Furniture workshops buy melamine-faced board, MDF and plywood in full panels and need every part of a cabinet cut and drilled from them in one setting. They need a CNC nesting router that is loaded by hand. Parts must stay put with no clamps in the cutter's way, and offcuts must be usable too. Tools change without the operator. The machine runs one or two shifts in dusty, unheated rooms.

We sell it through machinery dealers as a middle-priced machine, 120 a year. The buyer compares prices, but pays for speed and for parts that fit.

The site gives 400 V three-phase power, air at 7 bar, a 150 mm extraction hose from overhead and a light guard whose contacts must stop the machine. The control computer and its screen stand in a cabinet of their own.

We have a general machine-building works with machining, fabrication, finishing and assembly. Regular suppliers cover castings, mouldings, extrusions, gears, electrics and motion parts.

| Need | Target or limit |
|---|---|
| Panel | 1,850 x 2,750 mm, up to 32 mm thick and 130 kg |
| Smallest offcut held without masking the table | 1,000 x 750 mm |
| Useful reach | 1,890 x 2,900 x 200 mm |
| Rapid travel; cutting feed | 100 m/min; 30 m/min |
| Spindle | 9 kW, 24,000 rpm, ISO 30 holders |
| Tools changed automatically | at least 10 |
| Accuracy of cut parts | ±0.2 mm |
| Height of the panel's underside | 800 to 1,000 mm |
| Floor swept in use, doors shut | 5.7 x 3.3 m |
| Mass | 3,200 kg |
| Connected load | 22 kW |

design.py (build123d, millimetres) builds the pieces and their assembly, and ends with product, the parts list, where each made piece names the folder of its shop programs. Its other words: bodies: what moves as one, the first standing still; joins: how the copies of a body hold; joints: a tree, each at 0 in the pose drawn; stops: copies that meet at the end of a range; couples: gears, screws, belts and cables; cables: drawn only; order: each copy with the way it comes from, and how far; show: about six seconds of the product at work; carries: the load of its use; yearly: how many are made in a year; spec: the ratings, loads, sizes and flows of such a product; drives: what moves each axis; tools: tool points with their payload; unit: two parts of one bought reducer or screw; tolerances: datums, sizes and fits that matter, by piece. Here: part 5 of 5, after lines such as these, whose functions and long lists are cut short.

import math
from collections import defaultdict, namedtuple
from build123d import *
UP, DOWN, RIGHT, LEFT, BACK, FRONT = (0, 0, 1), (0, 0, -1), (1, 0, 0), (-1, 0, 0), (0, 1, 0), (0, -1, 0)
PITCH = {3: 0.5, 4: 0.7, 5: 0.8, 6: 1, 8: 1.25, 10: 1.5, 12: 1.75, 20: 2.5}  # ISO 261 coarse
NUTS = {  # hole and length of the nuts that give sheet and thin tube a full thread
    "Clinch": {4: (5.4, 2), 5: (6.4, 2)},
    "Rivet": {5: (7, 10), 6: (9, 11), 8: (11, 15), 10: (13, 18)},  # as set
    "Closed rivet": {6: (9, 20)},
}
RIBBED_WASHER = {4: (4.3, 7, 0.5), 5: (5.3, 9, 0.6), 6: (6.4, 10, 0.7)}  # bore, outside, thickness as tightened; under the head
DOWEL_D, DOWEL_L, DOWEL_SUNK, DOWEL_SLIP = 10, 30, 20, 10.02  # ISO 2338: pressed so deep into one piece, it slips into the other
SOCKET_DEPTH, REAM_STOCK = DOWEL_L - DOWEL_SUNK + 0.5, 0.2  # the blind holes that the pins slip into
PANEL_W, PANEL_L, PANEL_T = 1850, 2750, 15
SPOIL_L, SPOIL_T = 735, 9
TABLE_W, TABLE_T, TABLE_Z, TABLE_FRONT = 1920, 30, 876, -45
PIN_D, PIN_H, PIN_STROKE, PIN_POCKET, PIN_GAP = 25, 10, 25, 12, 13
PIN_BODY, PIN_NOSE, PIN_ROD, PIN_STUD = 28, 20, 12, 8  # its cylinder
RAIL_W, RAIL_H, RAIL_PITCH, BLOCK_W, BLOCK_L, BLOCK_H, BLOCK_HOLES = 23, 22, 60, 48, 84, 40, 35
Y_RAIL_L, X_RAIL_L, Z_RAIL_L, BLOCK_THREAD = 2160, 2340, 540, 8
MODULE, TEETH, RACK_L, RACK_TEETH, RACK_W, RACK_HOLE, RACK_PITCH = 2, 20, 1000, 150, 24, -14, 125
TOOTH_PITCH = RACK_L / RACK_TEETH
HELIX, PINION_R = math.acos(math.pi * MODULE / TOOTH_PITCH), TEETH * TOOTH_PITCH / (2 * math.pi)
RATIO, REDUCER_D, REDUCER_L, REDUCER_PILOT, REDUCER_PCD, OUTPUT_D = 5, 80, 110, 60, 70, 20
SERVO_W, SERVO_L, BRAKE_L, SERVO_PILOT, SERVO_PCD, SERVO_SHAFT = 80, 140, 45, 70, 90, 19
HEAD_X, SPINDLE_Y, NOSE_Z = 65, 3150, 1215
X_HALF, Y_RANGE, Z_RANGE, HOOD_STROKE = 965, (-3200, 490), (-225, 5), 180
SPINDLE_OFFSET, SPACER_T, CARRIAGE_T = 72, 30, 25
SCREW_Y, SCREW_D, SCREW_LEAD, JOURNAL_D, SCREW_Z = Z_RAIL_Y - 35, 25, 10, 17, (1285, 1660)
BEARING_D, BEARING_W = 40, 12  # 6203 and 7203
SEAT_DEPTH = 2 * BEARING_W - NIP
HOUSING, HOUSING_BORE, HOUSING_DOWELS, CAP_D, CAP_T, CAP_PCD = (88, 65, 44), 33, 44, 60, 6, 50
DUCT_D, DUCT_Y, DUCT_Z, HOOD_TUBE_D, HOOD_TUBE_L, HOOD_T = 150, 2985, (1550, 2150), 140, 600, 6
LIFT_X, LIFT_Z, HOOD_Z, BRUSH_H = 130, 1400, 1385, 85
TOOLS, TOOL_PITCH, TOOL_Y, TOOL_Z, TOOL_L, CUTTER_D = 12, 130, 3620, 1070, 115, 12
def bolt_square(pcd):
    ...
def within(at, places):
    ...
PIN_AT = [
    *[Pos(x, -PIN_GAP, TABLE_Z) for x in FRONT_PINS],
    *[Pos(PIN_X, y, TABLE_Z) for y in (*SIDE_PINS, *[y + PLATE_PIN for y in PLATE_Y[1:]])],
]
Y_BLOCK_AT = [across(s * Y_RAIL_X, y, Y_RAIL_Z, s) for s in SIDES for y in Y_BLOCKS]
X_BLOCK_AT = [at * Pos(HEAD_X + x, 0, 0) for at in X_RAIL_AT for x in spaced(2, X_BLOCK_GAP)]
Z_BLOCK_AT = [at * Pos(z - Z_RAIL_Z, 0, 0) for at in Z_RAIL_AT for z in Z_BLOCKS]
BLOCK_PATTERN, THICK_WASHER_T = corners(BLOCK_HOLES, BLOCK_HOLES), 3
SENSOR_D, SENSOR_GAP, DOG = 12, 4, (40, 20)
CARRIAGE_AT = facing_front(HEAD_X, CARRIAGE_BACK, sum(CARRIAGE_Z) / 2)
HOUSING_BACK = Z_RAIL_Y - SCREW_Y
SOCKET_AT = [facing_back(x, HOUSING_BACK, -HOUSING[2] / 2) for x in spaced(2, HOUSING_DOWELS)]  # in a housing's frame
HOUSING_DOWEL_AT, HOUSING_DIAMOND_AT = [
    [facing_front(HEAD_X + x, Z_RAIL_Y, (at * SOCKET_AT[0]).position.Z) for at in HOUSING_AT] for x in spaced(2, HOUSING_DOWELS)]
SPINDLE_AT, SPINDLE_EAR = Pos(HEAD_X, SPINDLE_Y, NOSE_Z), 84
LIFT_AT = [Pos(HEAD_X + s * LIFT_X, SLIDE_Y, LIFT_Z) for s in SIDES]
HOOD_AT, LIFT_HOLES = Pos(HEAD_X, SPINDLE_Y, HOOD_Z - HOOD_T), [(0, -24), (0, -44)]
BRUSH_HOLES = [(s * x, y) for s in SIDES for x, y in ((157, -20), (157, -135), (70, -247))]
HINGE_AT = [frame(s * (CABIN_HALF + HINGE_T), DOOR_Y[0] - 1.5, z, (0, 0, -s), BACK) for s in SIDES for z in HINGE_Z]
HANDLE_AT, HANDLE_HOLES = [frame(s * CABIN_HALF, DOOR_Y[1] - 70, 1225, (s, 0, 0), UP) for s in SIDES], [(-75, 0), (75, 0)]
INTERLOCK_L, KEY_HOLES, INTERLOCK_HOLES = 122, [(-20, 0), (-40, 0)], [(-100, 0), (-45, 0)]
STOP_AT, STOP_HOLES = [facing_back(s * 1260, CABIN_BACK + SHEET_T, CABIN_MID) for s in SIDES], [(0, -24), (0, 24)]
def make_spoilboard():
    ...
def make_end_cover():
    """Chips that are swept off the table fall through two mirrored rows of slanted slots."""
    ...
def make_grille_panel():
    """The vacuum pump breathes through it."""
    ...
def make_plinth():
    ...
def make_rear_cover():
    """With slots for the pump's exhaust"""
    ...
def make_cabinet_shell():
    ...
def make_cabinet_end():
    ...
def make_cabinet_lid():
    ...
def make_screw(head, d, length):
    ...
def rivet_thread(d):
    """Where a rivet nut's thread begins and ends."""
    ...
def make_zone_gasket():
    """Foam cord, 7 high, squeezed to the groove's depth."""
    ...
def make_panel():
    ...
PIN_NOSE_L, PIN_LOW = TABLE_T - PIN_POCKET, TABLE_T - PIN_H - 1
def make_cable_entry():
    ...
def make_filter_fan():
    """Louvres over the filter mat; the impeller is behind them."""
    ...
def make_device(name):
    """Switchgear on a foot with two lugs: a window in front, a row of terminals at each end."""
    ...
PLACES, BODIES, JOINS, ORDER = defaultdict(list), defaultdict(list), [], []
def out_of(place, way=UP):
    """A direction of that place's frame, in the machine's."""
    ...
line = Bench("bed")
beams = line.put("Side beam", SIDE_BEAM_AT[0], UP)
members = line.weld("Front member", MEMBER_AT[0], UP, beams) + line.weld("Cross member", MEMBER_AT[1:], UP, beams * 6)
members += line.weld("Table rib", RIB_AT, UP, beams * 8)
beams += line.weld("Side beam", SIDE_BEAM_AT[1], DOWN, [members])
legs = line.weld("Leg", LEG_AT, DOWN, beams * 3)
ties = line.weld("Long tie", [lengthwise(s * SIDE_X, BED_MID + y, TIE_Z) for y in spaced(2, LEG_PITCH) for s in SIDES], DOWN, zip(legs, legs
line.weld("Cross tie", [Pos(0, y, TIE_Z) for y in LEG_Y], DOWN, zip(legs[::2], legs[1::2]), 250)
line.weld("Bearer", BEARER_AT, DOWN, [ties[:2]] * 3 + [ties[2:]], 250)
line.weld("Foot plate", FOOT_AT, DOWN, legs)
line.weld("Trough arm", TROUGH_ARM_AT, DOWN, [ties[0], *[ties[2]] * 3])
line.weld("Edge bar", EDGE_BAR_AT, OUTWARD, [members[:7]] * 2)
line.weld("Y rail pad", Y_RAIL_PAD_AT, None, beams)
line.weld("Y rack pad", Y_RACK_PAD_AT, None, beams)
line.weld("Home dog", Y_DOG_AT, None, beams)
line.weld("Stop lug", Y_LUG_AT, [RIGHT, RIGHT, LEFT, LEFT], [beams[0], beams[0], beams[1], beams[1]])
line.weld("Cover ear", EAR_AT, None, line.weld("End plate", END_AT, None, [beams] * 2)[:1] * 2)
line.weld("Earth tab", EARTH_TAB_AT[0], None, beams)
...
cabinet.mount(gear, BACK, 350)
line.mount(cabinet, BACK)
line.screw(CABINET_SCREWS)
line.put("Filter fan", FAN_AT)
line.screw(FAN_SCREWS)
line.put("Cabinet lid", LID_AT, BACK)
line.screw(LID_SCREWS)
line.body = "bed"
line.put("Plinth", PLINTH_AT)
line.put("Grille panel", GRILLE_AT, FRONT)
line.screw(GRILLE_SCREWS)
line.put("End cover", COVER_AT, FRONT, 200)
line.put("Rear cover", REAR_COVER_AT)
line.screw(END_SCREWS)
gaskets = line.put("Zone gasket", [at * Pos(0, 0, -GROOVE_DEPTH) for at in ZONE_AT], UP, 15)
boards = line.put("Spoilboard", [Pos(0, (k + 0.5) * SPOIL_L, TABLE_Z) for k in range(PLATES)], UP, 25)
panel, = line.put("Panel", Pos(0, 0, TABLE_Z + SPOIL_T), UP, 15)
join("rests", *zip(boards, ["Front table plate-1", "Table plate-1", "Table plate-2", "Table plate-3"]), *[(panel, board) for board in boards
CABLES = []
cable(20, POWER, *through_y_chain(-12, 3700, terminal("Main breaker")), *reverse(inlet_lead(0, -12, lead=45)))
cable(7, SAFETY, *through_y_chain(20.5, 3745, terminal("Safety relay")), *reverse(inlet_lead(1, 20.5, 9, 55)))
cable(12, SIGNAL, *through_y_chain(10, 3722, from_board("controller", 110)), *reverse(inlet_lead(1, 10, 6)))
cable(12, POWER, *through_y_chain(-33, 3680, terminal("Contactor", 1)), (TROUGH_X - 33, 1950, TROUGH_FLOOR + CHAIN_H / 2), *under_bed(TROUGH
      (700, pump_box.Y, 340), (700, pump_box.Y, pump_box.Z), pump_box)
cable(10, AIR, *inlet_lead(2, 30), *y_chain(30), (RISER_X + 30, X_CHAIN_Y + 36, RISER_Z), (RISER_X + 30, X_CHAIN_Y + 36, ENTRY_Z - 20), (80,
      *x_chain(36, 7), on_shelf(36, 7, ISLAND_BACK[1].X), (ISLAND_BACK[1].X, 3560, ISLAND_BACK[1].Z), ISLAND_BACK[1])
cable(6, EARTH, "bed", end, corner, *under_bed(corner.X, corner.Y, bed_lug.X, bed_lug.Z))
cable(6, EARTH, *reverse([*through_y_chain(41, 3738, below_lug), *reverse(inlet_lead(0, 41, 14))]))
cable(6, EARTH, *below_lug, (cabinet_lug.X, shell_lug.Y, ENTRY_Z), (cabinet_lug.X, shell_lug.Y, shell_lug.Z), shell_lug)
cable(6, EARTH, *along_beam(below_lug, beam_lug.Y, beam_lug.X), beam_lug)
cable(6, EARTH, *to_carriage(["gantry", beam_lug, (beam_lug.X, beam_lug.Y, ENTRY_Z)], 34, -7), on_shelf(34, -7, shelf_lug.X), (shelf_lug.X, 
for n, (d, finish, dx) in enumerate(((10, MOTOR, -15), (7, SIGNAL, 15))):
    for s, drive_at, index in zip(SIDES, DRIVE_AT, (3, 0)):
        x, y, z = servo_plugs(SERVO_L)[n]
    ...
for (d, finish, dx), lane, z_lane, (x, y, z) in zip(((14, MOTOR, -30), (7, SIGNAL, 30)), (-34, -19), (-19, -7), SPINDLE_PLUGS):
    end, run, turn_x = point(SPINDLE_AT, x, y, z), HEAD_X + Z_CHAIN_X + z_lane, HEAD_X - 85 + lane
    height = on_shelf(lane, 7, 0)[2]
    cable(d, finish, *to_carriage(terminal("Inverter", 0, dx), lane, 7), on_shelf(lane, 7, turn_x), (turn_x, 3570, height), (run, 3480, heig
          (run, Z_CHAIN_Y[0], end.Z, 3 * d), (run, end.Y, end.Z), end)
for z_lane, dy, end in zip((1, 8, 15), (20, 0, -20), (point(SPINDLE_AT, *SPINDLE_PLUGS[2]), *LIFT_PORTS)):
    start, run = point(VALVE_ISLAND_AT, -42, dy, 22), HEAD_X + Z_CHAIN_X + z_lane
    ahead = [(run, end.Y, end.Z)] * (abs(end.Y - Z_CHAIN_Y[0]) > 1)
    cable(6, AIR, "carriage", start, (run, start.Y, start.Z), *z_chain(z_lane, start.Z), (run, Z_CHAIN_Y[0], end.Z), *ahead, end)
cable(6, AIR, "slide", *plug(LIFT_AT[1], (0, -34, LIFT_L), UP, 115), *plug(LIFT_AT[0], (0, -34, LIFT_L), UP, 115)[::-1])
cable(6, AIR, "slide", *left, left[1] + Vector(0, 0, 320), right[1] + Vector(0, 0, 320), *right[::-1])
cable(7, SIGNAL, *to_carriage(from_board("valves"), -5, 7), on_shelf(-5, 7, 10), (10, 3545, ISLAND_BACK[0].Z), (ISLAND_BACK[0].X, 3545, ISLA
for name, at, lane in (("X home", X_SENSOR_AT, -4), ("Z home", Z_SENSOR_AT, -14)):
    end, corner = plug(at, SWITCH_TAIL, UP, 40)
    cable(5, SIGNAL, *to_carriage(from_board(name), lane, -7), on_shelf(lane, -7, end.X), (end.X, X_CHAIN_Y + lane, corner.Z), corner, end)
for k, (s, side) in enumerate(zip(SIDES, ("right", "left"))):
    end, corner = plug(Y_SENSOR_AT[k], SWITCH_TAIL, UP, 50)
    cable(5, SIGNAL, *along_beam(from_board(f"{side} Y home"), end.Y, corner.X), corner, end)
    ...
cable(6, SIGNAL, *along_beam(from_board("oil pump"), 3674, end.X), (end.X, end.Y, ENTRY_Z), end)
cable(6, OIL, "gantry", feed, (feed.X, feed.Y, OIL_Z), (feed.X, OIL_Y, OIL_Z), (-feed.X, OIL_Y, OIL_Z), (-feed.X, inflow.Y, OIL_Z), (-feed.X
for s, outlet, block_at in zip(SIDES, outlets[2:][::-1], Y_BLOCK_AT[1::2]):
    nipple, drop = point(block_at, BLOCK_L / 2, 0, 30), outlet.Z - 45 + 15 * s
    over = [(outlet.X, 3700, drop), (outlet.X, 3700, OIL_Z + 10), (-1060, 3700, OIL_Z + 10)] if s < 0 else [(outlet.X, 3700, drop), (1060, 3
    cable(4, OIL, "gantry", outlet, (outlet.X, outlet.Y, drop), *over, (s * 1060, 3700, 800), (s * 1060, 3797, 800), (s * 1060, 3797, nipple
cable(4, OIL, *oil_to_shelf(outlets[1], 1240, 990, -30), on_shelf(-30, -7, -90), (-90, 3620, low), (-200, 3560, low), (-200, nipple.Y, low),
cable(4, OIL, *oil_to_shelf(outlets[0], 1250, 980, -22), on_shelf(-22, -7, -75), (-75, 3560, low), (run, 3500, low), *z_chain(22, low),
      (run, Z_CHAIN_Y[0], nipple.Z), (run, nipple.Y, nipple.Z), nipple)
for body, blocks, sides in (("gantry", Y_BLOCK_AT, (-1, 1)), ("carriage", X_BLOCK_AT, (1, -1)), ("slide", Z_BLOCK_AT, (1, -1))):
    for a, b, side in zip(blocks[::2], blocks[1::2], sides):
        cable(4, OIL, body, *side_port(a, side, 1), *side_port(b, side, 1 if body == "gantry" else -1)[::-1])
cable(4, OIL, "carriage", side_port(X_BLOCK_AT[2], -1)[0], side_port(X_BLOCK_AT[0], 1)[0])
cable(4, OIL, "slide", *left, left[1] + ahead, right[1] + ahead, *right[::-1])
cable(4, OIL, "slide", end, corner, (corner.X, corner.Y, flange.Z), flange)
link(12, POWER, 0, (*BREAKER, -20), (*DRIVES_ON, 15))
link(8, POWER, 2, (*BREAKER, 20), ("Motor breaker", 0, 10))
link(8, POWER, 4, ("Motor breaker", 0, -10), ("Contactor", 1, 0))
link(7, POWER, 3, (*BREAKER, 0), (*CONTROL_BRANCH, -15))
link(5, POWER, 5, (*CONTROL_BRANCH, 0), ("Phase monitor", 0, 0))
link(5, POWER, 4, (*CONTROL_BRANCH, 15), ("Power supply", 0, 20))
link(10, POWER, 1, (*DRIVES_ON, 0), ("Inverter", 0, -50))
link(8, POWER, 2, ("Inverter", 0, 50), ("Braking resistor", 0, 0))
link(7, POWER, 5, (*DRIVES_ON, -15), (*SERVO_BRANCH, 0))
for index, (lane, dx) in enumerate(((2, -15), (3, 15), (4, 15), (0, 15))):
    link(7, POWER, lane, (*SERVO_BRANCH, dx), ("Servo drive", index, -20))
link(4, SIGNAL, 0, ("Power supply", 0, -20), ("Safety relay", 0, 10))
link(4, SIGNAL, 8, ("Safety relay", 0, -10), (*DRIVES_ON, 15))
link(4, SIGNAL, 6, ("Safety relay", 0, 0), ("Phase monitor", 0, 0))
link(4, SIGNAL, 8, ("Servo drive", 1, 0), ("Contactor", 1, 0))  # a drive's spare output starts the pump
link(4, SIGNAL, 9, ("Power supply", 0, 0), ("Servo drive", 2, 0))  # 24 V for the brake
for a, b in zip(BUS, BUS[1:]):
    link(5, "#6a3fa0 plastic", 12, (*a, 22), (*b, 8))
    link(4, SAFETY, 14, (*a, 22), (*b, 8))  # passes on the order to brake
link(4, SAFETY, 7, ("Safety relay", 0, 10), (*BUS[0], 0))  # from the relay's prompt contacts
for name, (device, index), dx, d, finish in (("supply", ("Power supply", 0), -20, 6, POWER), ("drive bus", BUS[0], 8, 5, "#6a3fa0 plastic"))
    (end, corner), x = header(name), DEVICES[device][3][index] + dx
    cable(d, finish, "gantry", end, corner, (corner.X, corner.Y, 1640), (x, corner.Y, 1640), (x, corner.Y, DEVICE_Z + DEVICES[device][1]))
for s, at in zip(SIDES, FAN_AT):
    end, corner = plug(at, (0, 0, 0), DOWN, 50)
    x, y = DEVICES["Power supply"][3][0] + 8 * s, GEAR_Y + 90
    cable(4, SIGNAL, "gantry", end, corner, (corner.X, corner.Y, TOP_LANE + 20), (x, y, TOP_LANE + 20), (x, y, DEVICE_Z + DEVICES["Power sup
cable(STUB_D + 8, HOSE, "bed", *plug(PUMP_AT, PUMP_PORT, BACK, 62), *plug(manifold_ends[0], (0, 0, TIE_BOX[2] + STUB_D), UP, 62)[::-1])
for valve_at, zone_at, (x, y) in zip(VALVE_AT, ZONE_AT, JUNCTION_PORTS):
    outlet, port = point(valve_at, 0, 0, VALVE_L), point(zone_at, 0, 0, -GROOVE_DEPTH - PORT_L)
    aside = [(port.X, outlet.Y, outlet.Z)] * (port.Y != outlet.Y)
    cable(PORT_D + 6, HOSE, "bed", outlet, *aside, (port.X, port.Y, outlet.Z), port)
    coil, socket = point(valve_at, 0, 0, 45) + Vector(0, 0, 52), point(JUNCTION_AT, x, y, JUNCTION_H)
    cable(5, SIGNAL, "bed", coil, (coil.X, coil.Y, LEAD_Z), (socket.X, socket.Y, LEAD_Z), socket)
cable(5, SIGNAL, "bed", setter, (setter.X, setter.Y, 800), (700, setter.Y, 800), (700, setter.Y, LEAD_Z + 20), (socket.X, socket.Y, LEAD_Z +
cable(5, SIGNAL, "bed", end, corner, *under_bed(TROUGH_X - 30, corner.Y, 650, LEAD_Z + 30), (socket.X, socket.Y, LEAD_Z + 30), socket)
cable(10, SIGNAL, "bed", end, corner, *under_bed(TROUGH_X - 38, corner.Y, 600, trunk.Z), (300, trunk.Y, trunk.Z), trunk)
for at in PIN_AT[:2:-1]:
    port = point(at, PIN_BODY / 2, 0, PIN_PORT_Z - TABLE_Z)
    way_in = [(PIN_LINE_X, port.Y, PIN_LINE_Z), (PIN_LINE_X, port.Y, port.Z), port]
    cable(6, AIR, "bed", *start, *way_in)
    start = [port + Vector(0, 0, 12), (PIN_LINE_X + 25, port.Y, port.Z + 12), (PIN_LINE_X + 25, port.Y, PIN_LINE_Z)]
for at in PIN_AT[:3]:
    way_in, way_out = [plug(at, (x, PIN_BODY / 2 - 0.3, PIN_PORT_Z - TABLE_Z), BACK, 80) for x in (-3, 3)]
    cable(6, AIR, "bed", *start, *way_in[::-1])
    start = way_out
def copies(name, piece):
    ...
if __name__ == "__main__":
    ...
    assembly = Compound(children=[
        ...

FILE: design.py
        *copies("Safety relay", make_device("Safety relay")),  # Safety relay
        *copies("Power supply", make_device("Power supply")),  # Power supply
        *copies("Phase monitor", make_device("Phase monitor")),  # Phase monitor
        *copies("Contactor", make_device("Contactor")),  # Contactor
        *copies("Main breaker", make_device("Main breaker")),  # Main breaker
        *copies("Motor breaker", make_device("Motor breaker")),  # Motor breaker
        *copies("Branch breaker", make_device("Branch breaker")),  # Branch breaker
        *copies("Inverter", make_device("Inverter")),  # Inverter
        *copies("Braking resistor", make_device("Braking resistor")),  # Braking resistor
        *copies("Cabinet shell", make_cabinet_shell()),  # Cabinet shell
        *copies("Cabinet end", make_cabinet_end()),  # Cabinet end
        *copies("Cable entry", make_cable_entry()),  # Cable entry
        *copies("Filter fan", make_filter_fan()),  # Filter fan
        *copies("Cabinet lid", make_cabinet_lid()),  # Cabinet lid
        *copies("Plinth", make_plinth()),  # Plinth
        *copies("Grille panel", make_grille_panel()),  # Grille panel
        *copies("End cover", make_end_cover()),  # End cover
        *copies("Rear cover", make_rear_cover()),  # Rear cover
        *copies("Zone gasket", make_zone_gasket()),  # Zone gasket
        *copies("Spoilboard", make_spoilboard()),  # Spoilboard
        *copies("Panel", make_panel()),  # Panel
        *copies("Button screw M3x6", make_screw("Button", 3, 6)),  # Button screw M3x6
        *copies("Button screw M4x6", make_screw("Button", 4, 6)),  # Button screw M4x6
        *copies("Button screw M4x8", make_screw("Button", 4, 8)),  # Button screw M4x8
        *copies("Button screw M4x10", make_screw("Button", 4, 10)),  # Button screw M4x10
        *copies("Button screw M4x12", make_screw("Button", 4, 12)),  # Button screw M4x12
        *copies("Button screw M4x30", make_screw("Button", 4, 30)),  # Button screw M4x30
        *copies("Button screw M5x8", make_screw("Button", 5, 8)),  # Button screw M5x8
        *copies("Button screw M5x10", make_screw("Button", 5, 10)),  # Button screw M5x10
        *copies("Button screw M5x12", make_screw("Button", 5, 12)),  # Button screw M5x12
        *copies("Button screw M5x14", make_screw("Button", 5, 14)),  # Button screw M5x14
        *copies("Button screw M5x16", make_screw("Button", 5, 16)),  # Button screw M5x16
        *copies("Button screw M6x8", make_screw("Button", 6, 8)),  # Button screw M6x8
        *copies("Button screw M6x12", make_screw("Button", 6, 12)),  # Button screw M6x12
        *copies("Button screw M6x16", make_screw("Button", 6, 16)),  # Button screw M6x16
        *copies("Button screw M6x20", make_screw("Button", 6, 20)),  # Button screw M6x20
        *copies("Button screw M6x25", make_screw("Button", 6, 25)),  # Button screw M6x25
        *copies("Cap screw M4x12", make_screw("Cap", 4, 12)),  # Cap screw M4x12
        *copies("Cap screw M5x8", make_screw("Cap", 5, 8)),  # Cap screw M5x8
        *copies("Cap screw M5x12", make_screw("Cap", 5, 12)),  # Cap screw M5x12
        *copies("Cap screw M5x20", make_screw("Cap", 5, 20)),  # Cap screw M5x20
        *copies("Cap screw M5x45", make_screw("Cap", 5, 45)),  # Cap screw M5x45
        *copies("Cap screw M6x12", make_screw("Cap", 6, 12)),  # Cap screw M6x12
        *copies("Cap screw M6x16", make_screw("Cap", 6, 16)),  # Cap screw M6x16
        *copies("Cap screw M6x20", make_screw("Cap", 6, 20)),  # Cap screw M6x20
        *copies("Cap screw M6x25", make_screw("Cap", 6, 25)),  # Cap screw M6x25
        *copies("Cap screw M6x30", make_screw("Cap", 6, 30)),  # Cap screw M6x30
        *copies("Cap screw M6x35", make_screw("Cap", 6, 35)),  # Cap screw M6x35
        *copies("Cap screw M6x50", make_screw("Cap", 6, 50)),  # Cap screw M6x50
        *copies("Cap screw M8x25", make_screw("Cap", 8, 25)),  # Cap screw M8x25
        *copies("Cap screw M8x30", make_screw("Cap", 8, 30)),  # Cap screw M8x30
        *copies("Cap screw M8x50", make_screw("Cap", 8, 50)),  # Cap screw M8x50
        *copies("Cap screw M8x55", make_screw("Cap", 8, 55)),  # Cap screw M8x55
        *copies("Cap screw M8x70", make_screw("Cap", 8, 70)),  # Cap screw M8x70
        *copies("Cap screw M10x25", make_screw("Cap", 10, 25)),  # Cap screw M10x25
        *copies("Cap screw M12x35", make_screw("Cap", 12, 35)),  # Cap screw M12x35
    ])

# ---------------------------------------------------------------- the product
GREY, BLUE, BLACK = "#a9b6af paint", "#0c4f9e paint", "black paint"
ALLOY, ZINC, DARK_STEEL = "aluminium", "zinc steel", "blackened steel"
MADE = {  # (material, finish): pieces
    ("mild steel S235", GREY): [
        "Side beam", "Cover ear", "Leg", "Foot plate", "Long tie", "Cross tie", "Bearer", "Front member", "Cross member", "Table rib", "Edge bar",
        "Y rail pad", "Y rack pad", "End plate", "Stop lug", "Home dog", "Trough arm", "Manifold", "Manifold cap", "Manifold inlet", "Hose stub",
        "Manifold foot", "Tool bar", "Tool post", "Tool post foot", "Right upright plate", "Left upright plate", "Column", "Column cap", "Outrigger",
        "Crush sleeve", "Beam", "Beam foot", "Beam end", "X rail pad", "X rack pad", "Sill arm", "Front rail", "Front sill", "Cabin post", "Hinge post",
        "Top side rail", "Low side rail", "Rear rail", "Rear sill", "Cabinet hanger", "Switch arm", "Corner brace", "Cabin foot", "Earth tab"],
    ("steel DC01", GREY): [
        "End cover", "Grille panel", "Plinth", "Rear cover", "Skirt", "Side guard", "Deck", "Front trough", "Rear trough", "Bulkhead", "Chain tray",
        "Cable tray", "Cabin front", "Rear corner", "Apron", "Right door", "Left door", "Cabinet shell", "Cabinet end", "Cabinet lid", "Pane strip"],
    ("mild steel S235", BLUE): ["Bumper bar", "Bumper leg"],
    ("steel DC01", BLUE): ["Bumper cap", "Bumper foot", "Sign plate"],
    ("steel DC01", BLACK): ["Rear filler"],
    ("mild steel S235", BLACK): ["Chain drag", "Chain post", "Chain arm"],
    ("galvanised steel DX51D", ZINC): ["Gear plate"],
    ("steel C45", DARK_STEEL): ["Pinion washer", "Bearing cap", "Bearing spacer"],
    ("aluminium 6061-T6", ALLOY): [
        "Drive mount", "Carriage plate", "Shelf", "Gusset", "Motor plate", "Bearing housing", "Nut housing", "Slide plate", "Slide spacer",
        "Port sleeve", "Stop pin"],
    ("aluminium 5052-H32", "#9aa7ad paint"): ["Hood plate", "Duct arm", "Hood tube", "Duct"],
    ("phenolic laminate", "#e2e6d2 plastic"): ["Front table plate", "Table plate"],
    ("MDF", "#c2a468 plastic"): ["Spoilboard"],
    ("PC", "#2b3048 clear"): ["Pane"],
    ("FR4", "green plastic"): ["Interface board"],
}


def bought(name, grams, finish="steel", material="steel", threads=(), **more):
    return {"bought": name, "grams": grams, "finish": finish, "material": material, **({"threads": list(threads)} if threads else {}), **more}


def threads(d, points, z0, z1, male=False, pitch=None):
    return [{"male": male, "d": d, "pitch": pitch or PITCH[d], "from": [x, y, z0], "to": [x, y, z1]} for x, y in points]


MIDDLE = [(0, 0)]
GUIDE, RACK_SET = "size 25 profile rail guide, HGR25 rail with HGH25CA blocks", "helical rack and pinion set, module 2, 20 teeth"
REDUCER, BALL_SCREW = "planetary reducer 5:1, size 80, 110 N m, with input clamp hub", "ball screw 25 x 10 with flanged nut"
SERVO = "AC servo motor 400 V 1 kW, 3.2 N m, 3000 rpm rated, 5000 at most, 17-bit encoder"
BRAKE_SERVO, SPINDLE = SERVO + " and 24 V brake", "air-cooled motor spindle 380 V 9 kW, 24000 rpm, with ISO 30 drawbar clamp"
PIN_CYLINDER, LIFT = "single-acting stopper air cylinder 20 x 25, rod 12, nose M20 x 1.5", "guided air cylinder 20 x 180"
HINGE, STOP = "die-cast door hinge 60 x 72", "emergency stop station, two contacts 24 V 3 A"
BOUGHT = {
    **{name: {"bought": ("ISO4762 " if name.startswith("Cap") else "ISO7380 ") + name.split()[-1], "finish": DARK_STEEL} for name in PLACES if " screw M" in name},
    **{f"Nut M{d}": {"bought": f"ISO4032 M{d}"} for d in (5, 8, 20)},
    "Washer M8": {"bought": "ISO7089 M8"},
    "Jack screw": {"bought": "ISO4026 M8x40"},
    "Dowel": {"bought": "ISO2338 10x30"},
    "Diamond pin": bought("diamond locating pin, hardened, relieved head 10 d8 x 10, shank 7 p6 x 12", 7),
    **{f"Ribbed lock washer M{d}": bought(f"ribbed conical lock washer M{d}, {inside} x {outside} x {t}", grams, DARK_STEEL, "spring steel")
       for (d, (inside, outside, t)), grams in zip(RIBBED_WASHER.items(), (0.1, 0.2, 0.25))},
    "Thick washer": bought("thick washer DIN 7349, 6.4 x 17 x 3", 4.6, ZINC),
    "Switch nut": {"bought": "ISO4035 M12x1"},
    "Stud": {"bought": "STUD M5x16", "finish": GREY},
    **{f"Clinch nut M{d}": {"bought": f"CLINCH M{d}"} for d in NUTS["Clinch"]},
    **{f"Rivet nut M{d}": bought(f"flush rivet nut M{d}", grams, ZINC, threads=threads(d, MIDDLE, *rivet_thread(d))) for d, grams in zip(NUTS["Rivet"], (1.7, 3.5, 5.5, 8))},
    "Closed rivet nut M6": bought("flush closed-end rivet nut M6", 5.5, ZINC, threads=threads(6, MIDDLE, rivet_thread(6)[0], -18)),
    "Standoff": {"bought": "STANDOFF M3x12"},
    "Levelling foot": bought("levelling foot M20, 90 pad", 1350, ZINC, threads=threads(20, MIDDLE, 130, 50, True)),
    "Buffer": bought("rubber buffer 40 x 30 with M8 stud", 70, "black rubber", "steel", threads(8, MIDDLE, 0, 23, True)),
    "Y rail": bought(GUIDE, 6900),
    "X rail": bought(GUIDE, 7500),
    "Z rail": bought(GUIDE, 1730),
    "Guide block": bought(GUIDE, 510, threads=threads(6, BLOCK_PATTERN, BLOCK_H, BLOCK_H - BLOCK_THREAD)),
    "Rack": bought(RACK_SET, 4000, DARK_STEEL),
    "Pinion": bought(RACK_SET, 270),
    "Reducer": bought(REDUCER, 1700, DARK_STEEL, threads=threads(6, bolt_square(REDUCER_PCD), 0, 12) + threads(6, bolt_square(SERVO_PCD), REDUCER_L, REDUCER_L - 14)),
    "Reducer output": bought(REDUCER, 550, threads=threads(6, MIDDLE, -40, -24)),
    "Reducer input": bought(REDUCER, 250),
    "Servo": bought(SERVO, 2700, BLACK, "aluminium"),
    "Servo rotor": bought(SERVO, 700),
    "Brake servo": bought(BRAKE_SERVO, 3500, BLACK, "aluminium"),
    "Brake servo rotor": bought(BRAKE_SERVO, 700),
    "Ball screw": bought(BALL_SCREW, 1600, threads=threads(JOURNAL_D, MIDDLE, 42, 2 * BEARING_W, True, 1)),
    "Ball nut": bought(BALL_SCREW, 600),
    "Angular outer ring": bought("angular-contact ball bearing 7203, 17 x 40 x 12", 45),
    "Angular inner ring": bought("angular-contact ball bearing 7203, 17 x 40 x 12", 20),
    "Floating outer ring": {"bought": "BEARING 6203"},
    "Floating inner ring": {"bought": "BEARING 6203"},
    "Lock nut": bought("bearing lock nut M17 x 1", 35, DARK_STEEL, threads=threads(JOURNAL_D, MIDDLE, 0, 13, pitch=1)),
    "Coupling": bought("backlash-free jaw coupling with clamp hubs, 15 / 19, 17 N m", 170, ALLOY, "aluminium"),
    "Buffer ring": bought("polyurethane buffer ring 40 x 26 x 20", 18, "#d9a520 plastic", "polyurethane"),
    "Home switch": bought("inductive proximity switch M12, 24 V PNP, 8 mm on all metals", 45, "nickel", "brass", threads(SENSOR_D, MIDDLE, 0, 100, True, 1)),
    "Spindle": bought(SPINDLE, 23000, ALLOY, "aluminium"),
    "Spindle shaft": bought(SPINDLE, 6500),
    "Tool holder": bought("tool holder ISO 30 with ER32 collet clamp and pull stud", 800, DARK_STEEL),
    "Cutter": bought("carbide-tipped router cutter 12 x 80, two flutes", 60),
    "Tool fork": bought("spring tool clip ISO 30", 80, "black plastic", "acetal (POM)"),
    "Hood cylinder": bought(LIFT, 1100, ALLOY, "aluminium"),
    "Hood rods": bought(LIFT, 450, threads=threads(5, LIFT_HOLES, HOOD_Z - LIFT_Z, HOOD_Z - LIFT_Z + 10)),
    "Hood brush": bought("strip brush, 85 high, in a formed holder", 450, "#b9a98e plastic", "aluminium", threads(4, BRUSH_HOLES, 0, -8)),  # nylon bristles as one solid
    "Chain end": bought("energy chain 100 x 36, end links", 220, "black plastic", "PA6-GF30"),
    "Fixed Z chain": bought("energy chain 64 x 36, R100, four links", 250, "#14202e plastic", "PA6-GF30"),
    "Moving Z chain": bought("energy chain 64 x 36, R100, six links", 360, "#14202e plastic", "PA6-GF30"),
    "Vacuum pump": bought("side-channel vacuum pump 400 V 7.5 kW with filter and relief valve", 86000, "#8d969b paint", "aluminium"),
    "Zone valve": bought("solenoid vacuum valve DN32, 24 V 8 W", 1100, ALLOY, "aluminium"),
    "Junction box": bought("sensor and valve junction box 24 V 4 A, ten M12 sockets", 350, "black plastic", "PA6"),
    "Zone gasket": bought("EPDM foam cord 6 x 7", 25, "black rubber", "foam"),
    "Panel": bought("melamine-faced MDF panel 1850 x 2750 x 15", 56000, "#dbe4cc plastic", "MDF", prop=True),
    "Pin cylinder": bought(PIN_CYLINDER, 130, ALLOY, "aluminium", threads(PIN_NOSE, MIDDLE, 0, PIN_NOSE_L, True, 1.5)),
    "Pin rod": bought(PIN_CYLINDER, 75, threads=threads(PIN_STUD, MIDDLE, PIN_LOW + 9, PIN_LOW, True)),
    "Valve island": bought("pneumatic valve island, four 5/2 valves 24 V 1 W", 700, "black plastic", "aluminium"),
    "Oil pump": bought("timed lubrication pump 24 V 30 W, 1 litre", 2400, "#c9b36a plastic", "aluminium"),
    "Oil distributor": bought("metering oil distributor, four outlets", 350, "brass", "brass"),
    "Power socket": bought("flanged power inlet 400 V 63 A, 3P+N+PE", 450, "#b3261e plastic", "PA6"),
    "Control socket": bought("flanged control socket, 37 poles, 24 V", 150, ALLOY, "aluminium"),
    "Air unit": bought("air service unit R 1/2 with pressure switch and 24 V valve", 800, "black plastic", "aluminium"),
    "Grommet": bought("rubber cable grommet 18 / 14", 2, "black rubber", "rubber EPDM"),
    "Cable entry": bought("rubber cable entry grommet for a 530 x 50 slot", 70, "black rubber", "rubber EPDM"),
    "Lock washer": bought("toothed lock washer DIN 6798 A, M5", 0.3, ZINC),
    "Earth lug": bought("crimp ring terminal M5 for 10 mm2 earth wire", 4, "tin", "copper"),
    "Tool setter": bought("tool length sensor 24 V", 400),
    "Light strip": bought("LED signal bar 24 V 12 W, 1025 long", 420, "#35f0b4 plastic", "PC"),
    "Chip curtain": bought("strip brush 2110 x 132 on a flat holder", 1500, "#8f837c plastic", "aluminium"),  # nylon bristles as one solid
    "Fixed leaf": bought(HINGE, 90, BLACK, "zinc"),
    "Door leaf": bought(HINGE, 80, BLACK, "zinc"),
    "Door handle": bought("bow handle, 150 centres", 130, BLACK, "aluminium", threads(6, HANDLE_HOLES, 0, 14)),
    "Door interlock": bought("guard-locking safety switch 24 V 6 W", 350, "#a3202e plastic", "PA6-GF30"),

    "Door key": bought("actuator key for the safety switch", 40, threads=threads(4, KEY_HOLES, 0, 4)),
    "Stop box": bought(STOP, 130, "#e8c21a plastic", "PC", threads(4, STOP_HOLES, 0, 10)),
    "Stop button": bought(STOP, 40, "#c8201a plastic", "PC"),
    "Filter fan": bought("filter fan 255 x 255, 230 m3/h, 24 V 19 W", 1400, "#c4c8c4 plastic", "ABS"),
    "Servo drive": bought("AC servo drive 400 V 1 kW, 3.5 A, 10.5 A peak, with safe torque off and brake output", 1700, "#2a2d33 plastic", "PC"),
    "Safety relay": bought("two-channel safety relay 24 V, with prompt contacts and contacts delayed by 1 s", 350, "#e8c21a plastic", "PC"),
    "Power supply": bought("power supply 400 V to 24 V 10 A", 1000, ALLOY, "aluminium"),
    "Phase monitor": bought("phase loss and sequence relay 400 V", 130, "#c4c8c4 plastic", "PC"),
    "Contactor": bought("contactor 400 V 40 A, 24 V coil", 600, "#c4c8c4 plastic", "PC"),
    "Main breaker": bought("main breaker 400 V 50 A, three poles", 900, "#2a2d33 plastic", "PC"),
    "Motor breaker": bought("motor protection breaker 400 V 13 to 18 A", 300, "#c4c8c4 plastic", "PC"),
    "Branch breaker": bought("branch breaker 400 V 10 A, three poles", 350, "#c4c8c4 plastic", "PC"),
    "Inverter": bought("spindle inverter 400 V 11 kW, 25 A, 800 Hz", 5200, "#2a2d33 plastic", "PC"),
    "Braking resistor": bought("braking resistor 40 ohm 1 kW", 1600, ALLOY, "aluminium"),
}

SERVO_NM, PEAK = 3.2, 3
AIR_BAR = 7  # compressed air at the inlet; the cylinders are rated at 6 bar, and give their peak at 7
RACK_N = round(SERVO_NM * RATIO * 0.94 / PINION_R * 1000, -1)
SCREW_N = round(SERVO_NM * 2 * math.pi * 0.9 / SCREW_LEAD * 1000, -1)
PINION_TURN = 360 / (TEETH * TOOTH_PITCH)  # degrees a millimetre
RAPID = round(100_000 / 60)  # mm/s, at 3750 rpm
RACK_AXES = {"right Y": ("Y", "gantry", y_racks[3], -1), "left Y": ("Y", "gantry", y_racks[7], 1), "X": ("X", "carriage", x_racks[1], 1)}
PINS = [f"pin {n + 1}" for n in range(len(PIN_AT))]


def joint(name, kind, on, moves, at, axis, travel=None, **more):
    return {"name": name, "type": kind, "on": on, "moves": moves, "at": list(at.position), "axis": list(axis), **({"range": list(travel)} if travel else {}), **more}


def stops(name, travel, low, high):
    return [{"joint": name, "at": at, "between": list(pair)} for at, pair in zip(travel, (low, high))]


def fitted_hole(at, d, position):
    return {"at": [round(v, 2) + 0 for v in at.position], "d": d, "size": "H7", "position": position}


# The dowel holes and the bearing seats keep the ball screw in line.
SOCKETS = [fitted_hole(at * Pos(0, 0, -SOCKET_DEPTH / 2), DOWEL_SLIP, 0.02) for at in SOCKET_AT]
DOWEL_HOLES = [fitted_hole(at * Pos(0, 0, -DOWEL_SUNK / 2), DOWEL_D, 0.05) for at in within(CARRIAGE_AT, HOUSING_DOWEL_AT)]
TOLERANCES = {
    "Bearing housing": {"general": "ISO 2768-mK", "datums": [[0, HOUSING_BACK, -HOUSING[2] / 2], *[socket["at"] for socket in SOCKETS]],
                        "features": [*SOCKETS, fitted_hole(Pos(0, 0, -SEAT_DEPTH / 2), BEARING_D, 0.05)]},
    "Carriage plate": {"general": "ISO 2768-mK", "datums": [[0, 0, CARRIAGE_T], *[dowel["at"] for dowel in DOWEL_HOLES]], "features": DOWEL_HOLES},
}
X_RANGE = (-X_HALF - HEAD_X, X_HALF - HEAD_X)
CUT_Z = TABLE_Z + SPOIL_T + PANEL_T + 0.5 + TOOL_L - NOSE_Z  # the cutter's tip just on the panel
product = {
    "name": "IN-100K CNC nesting router",
    "yearly": 120,
    "pieces": {
        **{name: {"folder": name.lower().replace(" ", "_"), "material": material, "finish": finish} for (material, finish), names in MADE.items() for name in names},
        **BOUGHT,
    },
    "bodies": dict(BODIES),
    "joins": JOINS,
    "joints": [
        joint("Y", "slide", "bed", "gantry", Y_BLOCK_AT[0], BACK, Y_RANGE),
        joint("X", "slide", "gantry", "carriage", X_BLOCK_AT[0], RIGHT, X_RANGE),
        joint("Z", "slide", "carriage", "slide", Z_BLOCK_AT[0], UP, Z_RANGE),
        joint("spindle", "hinge", "slide", "spindle", SPINDLE_AT, DOWN),
        joint("hood", "slide", "slide", "hood", LIFT_AT[0], UP, (-HOOD_STROKE, 0)),
        joint("Z screw", "hinge", "carriage", "Z screw", SCREW_AT, UP),
        *[joint(f"{axis} {part}", "hinge", on, f"{axis} {part}", DRIVE_PARTS[axis]["at"], out_of(DRIVE_PARTS[axis]["at"]))
          for axis, (_, on, _, _) in RACK_AXES.items() for part in ("pinion", "rotor")],
        *[joint(pin, "slide", "bed", pin, at, UP, (0, PIN_STROKE)) for pin, at in zip(PINS, PIN_AT)],
        *[joint(body, "hinge", "gantry", body, at, out_of(at), (0, 180), holds_by="hand") for body, at in zip(DOORS, HINGE_AT[::2])],
    ],
    "stops": [
        *stops("Y", Y_RANGE, (upright_plates[0], y_buffers[0]), (upright_plates[0], y_buffers[1])),
        *stops("X", X_RANGE, (carriage_plate, x_buffers[1]), (carriage_plate, x_buffers[0])),
        *stops("Z", Z_RANGE, (ball_nut, z_rings[1]), (ball_nut, z_rings[0])),
        *stops("hood", (-HOOD_STROKE, 0), lifts[0], lifts[0]),
        *[stop for n, pin in enumerate(PINS) for stop in stops(pin, (0, PIN_STROKE), *[(f"Pin rod-{n + 1}", f"Pin cylinder-{n + 1}")] * 2)],
        *[stop for body, (key, switch, leaves) in zip(DOORS, door_parts) for stop in stops(body, (0, 180), (key, switch), leaves)],
    ],
    "couples": [
        {"follows": "Z screw", "drive": "Z", "ratio": -360 / SCREW_LEAD, "between": [ball_screw, ball_nut], "unit": True},
        *[{"follows": f"{axis} pinion", "drive": drive, "ratio": -way * PINION_TURN, "between": [DRIVE_PARTS[axis]["pinion"], rack], "unit": True}
          for axis, (drive, _, rack, way) in RACK_AXES.items()],
        *[{"follows": f"{axis} rotor", "drive": f"{axis} pinion", "ratio": RATIO, "between": [DRIVE_PARTS[axis]["hub"], DRIVE_PARTS[axis]["output"]], "unit": True}
          for axis in RACK_AXES],
    ],
    "drives": [
        *[{"joint": name, "by": DRIVE_PARTS[axis]["servo"], "rated": RACK_N, "peak": PEAK * RACK_N, "speed": RAPID} for axis, (name, _, _, _) in RACK_AXES.items()],
        {"joint": "Z", "by": z_servo, "rated": SCREW_N, "peak": PEAK * SCREW_N, "speed": 333, "brake": True},
        {"joint": "spindle", "by": spindle, "rated": 7.2, "peak": 8.6, "speed": 24000 * 6},
        *[{"joint": "hood", "by": lift, "rated": 155, "peak": 185, "speed": 300} for lift in lifts],
        *[{"joint": pin, "by": [f"Pin cylinder-{n + 1}", f"Pin rod-{n + 1}"], "rated": 160, "peak": 190, "speed": 200} for n, pin in enumerate(PINS)],
    ],
    "tools": [{"on": working_holder, "at": [HEAD_X, SPINDLE_Y, NOSE_Z - TOOL_L], "payload_kg": 3}],
    # Rails  400 V 3~ 50 A: power socket > main breaker > contactor 1, motor breaker and branch breaker 1.
    #        400 V 40 A, switched: contactor 1 > inverter (25 A), and by branch breaker 2 (10 A) four servo drives (2 A in, 10.5 A peak out, each).
    #        400 V 15 A, switched: motor breaker > contactor 2 > vacuum pump.
    #        400 V 10 A: branch breaker 1 > phase monitor and power supply.
    #        24 V 10 A: power supply > safety relay, door locks, fans, Z brake and interface board (fused 4 A); 7 A in all.
    #        24 V 4 A, from the controller's own cabinet: control socket > junction box.
    # Motors Right Y, left Y, X and Z servo: a drive each, with a 4 x 1.5 motor cable and an encoder cable; Z's also feeds its brake.
    #        Spindle: inverter, 4 x 4 cable; its thermistor, fan and tool sensors by a second cable. The resistor takes the braking energy.
    # Stops  Two stop buttons, two door switches and the light guard > safety relay. Its prompt contacts order the servo drives and the inverter to brake.
    #        After 1 s its delayed contacts > coil of contactor 1, which cuts all drives; the Z brake closes before that.
    # Board  In: four home switches. Out: valve island (hood, drawbar), oil pump, two light strips. It passes the drive bus on.
    # Earth  Power socket > studs on bed and gear plate > studs on cabinet, beam and carriage; each motor by the fourth core of its cable.
    # Bed    Control socket > junction box > eight zone valves, tool setter, and the air unit's pin valve and pressure switch.
    "cables": CABLES,
    "order": ORDER,
    "show": [
        {"move": {pin: PIN_STROKE for pin in PINS}, "seconds": 0.4},
        {"move": {**{pin: 0 for pin in PINS}, "Y": -2850, "X": -500, "hood": -HOOD_STROKE}, "seconds": 2},
        {"move": {"Z": CUT_Z, "spindle": 1080}, "seconds": 0.7},
        {"move": {"X": 750, "spindle": 3240}, "seconds": 1.4, "steady": True},
        {"move": {"Y": -2150, "spindle": 4680}, "seconds": 0.9, "steady": True},
        {"move": {"X": -500, "spindle": 6840}, "seconds": 1.4, "steady": True},
        {"move": {"Z": 0, "hood": 0, "spindle": 7200}, "seconds": 0.7},
        {"move": {"Y": 0, "X": 0}, "seconds": 1.6},
    ],
    "carries": [{"on": boards, "newtons": 1300}],  # a full 32 mm panel
    "tolerances": TOLERANCES,
    "spec": {
        "grams": 2_700_000,
        "volts": 400,
        "watts": 22_000,
        "loads": [{"in": cylinder, "bar": AIR_BAR} for cylinder in (*[f"Pin cylinder-{n + 1}" for n in range(len(PINS))], *[lift[0] for lift in lifts])],
        "flows": [{"of": "air", "bar": 0.03, "in": [HEAD_X, DUCT_Y, HOOD_Z + 75], "out": [HEAD_X, DUCT_Y, DUCT_Z[1] - 75], "bore": 135}],  # dust extraction
    },
}
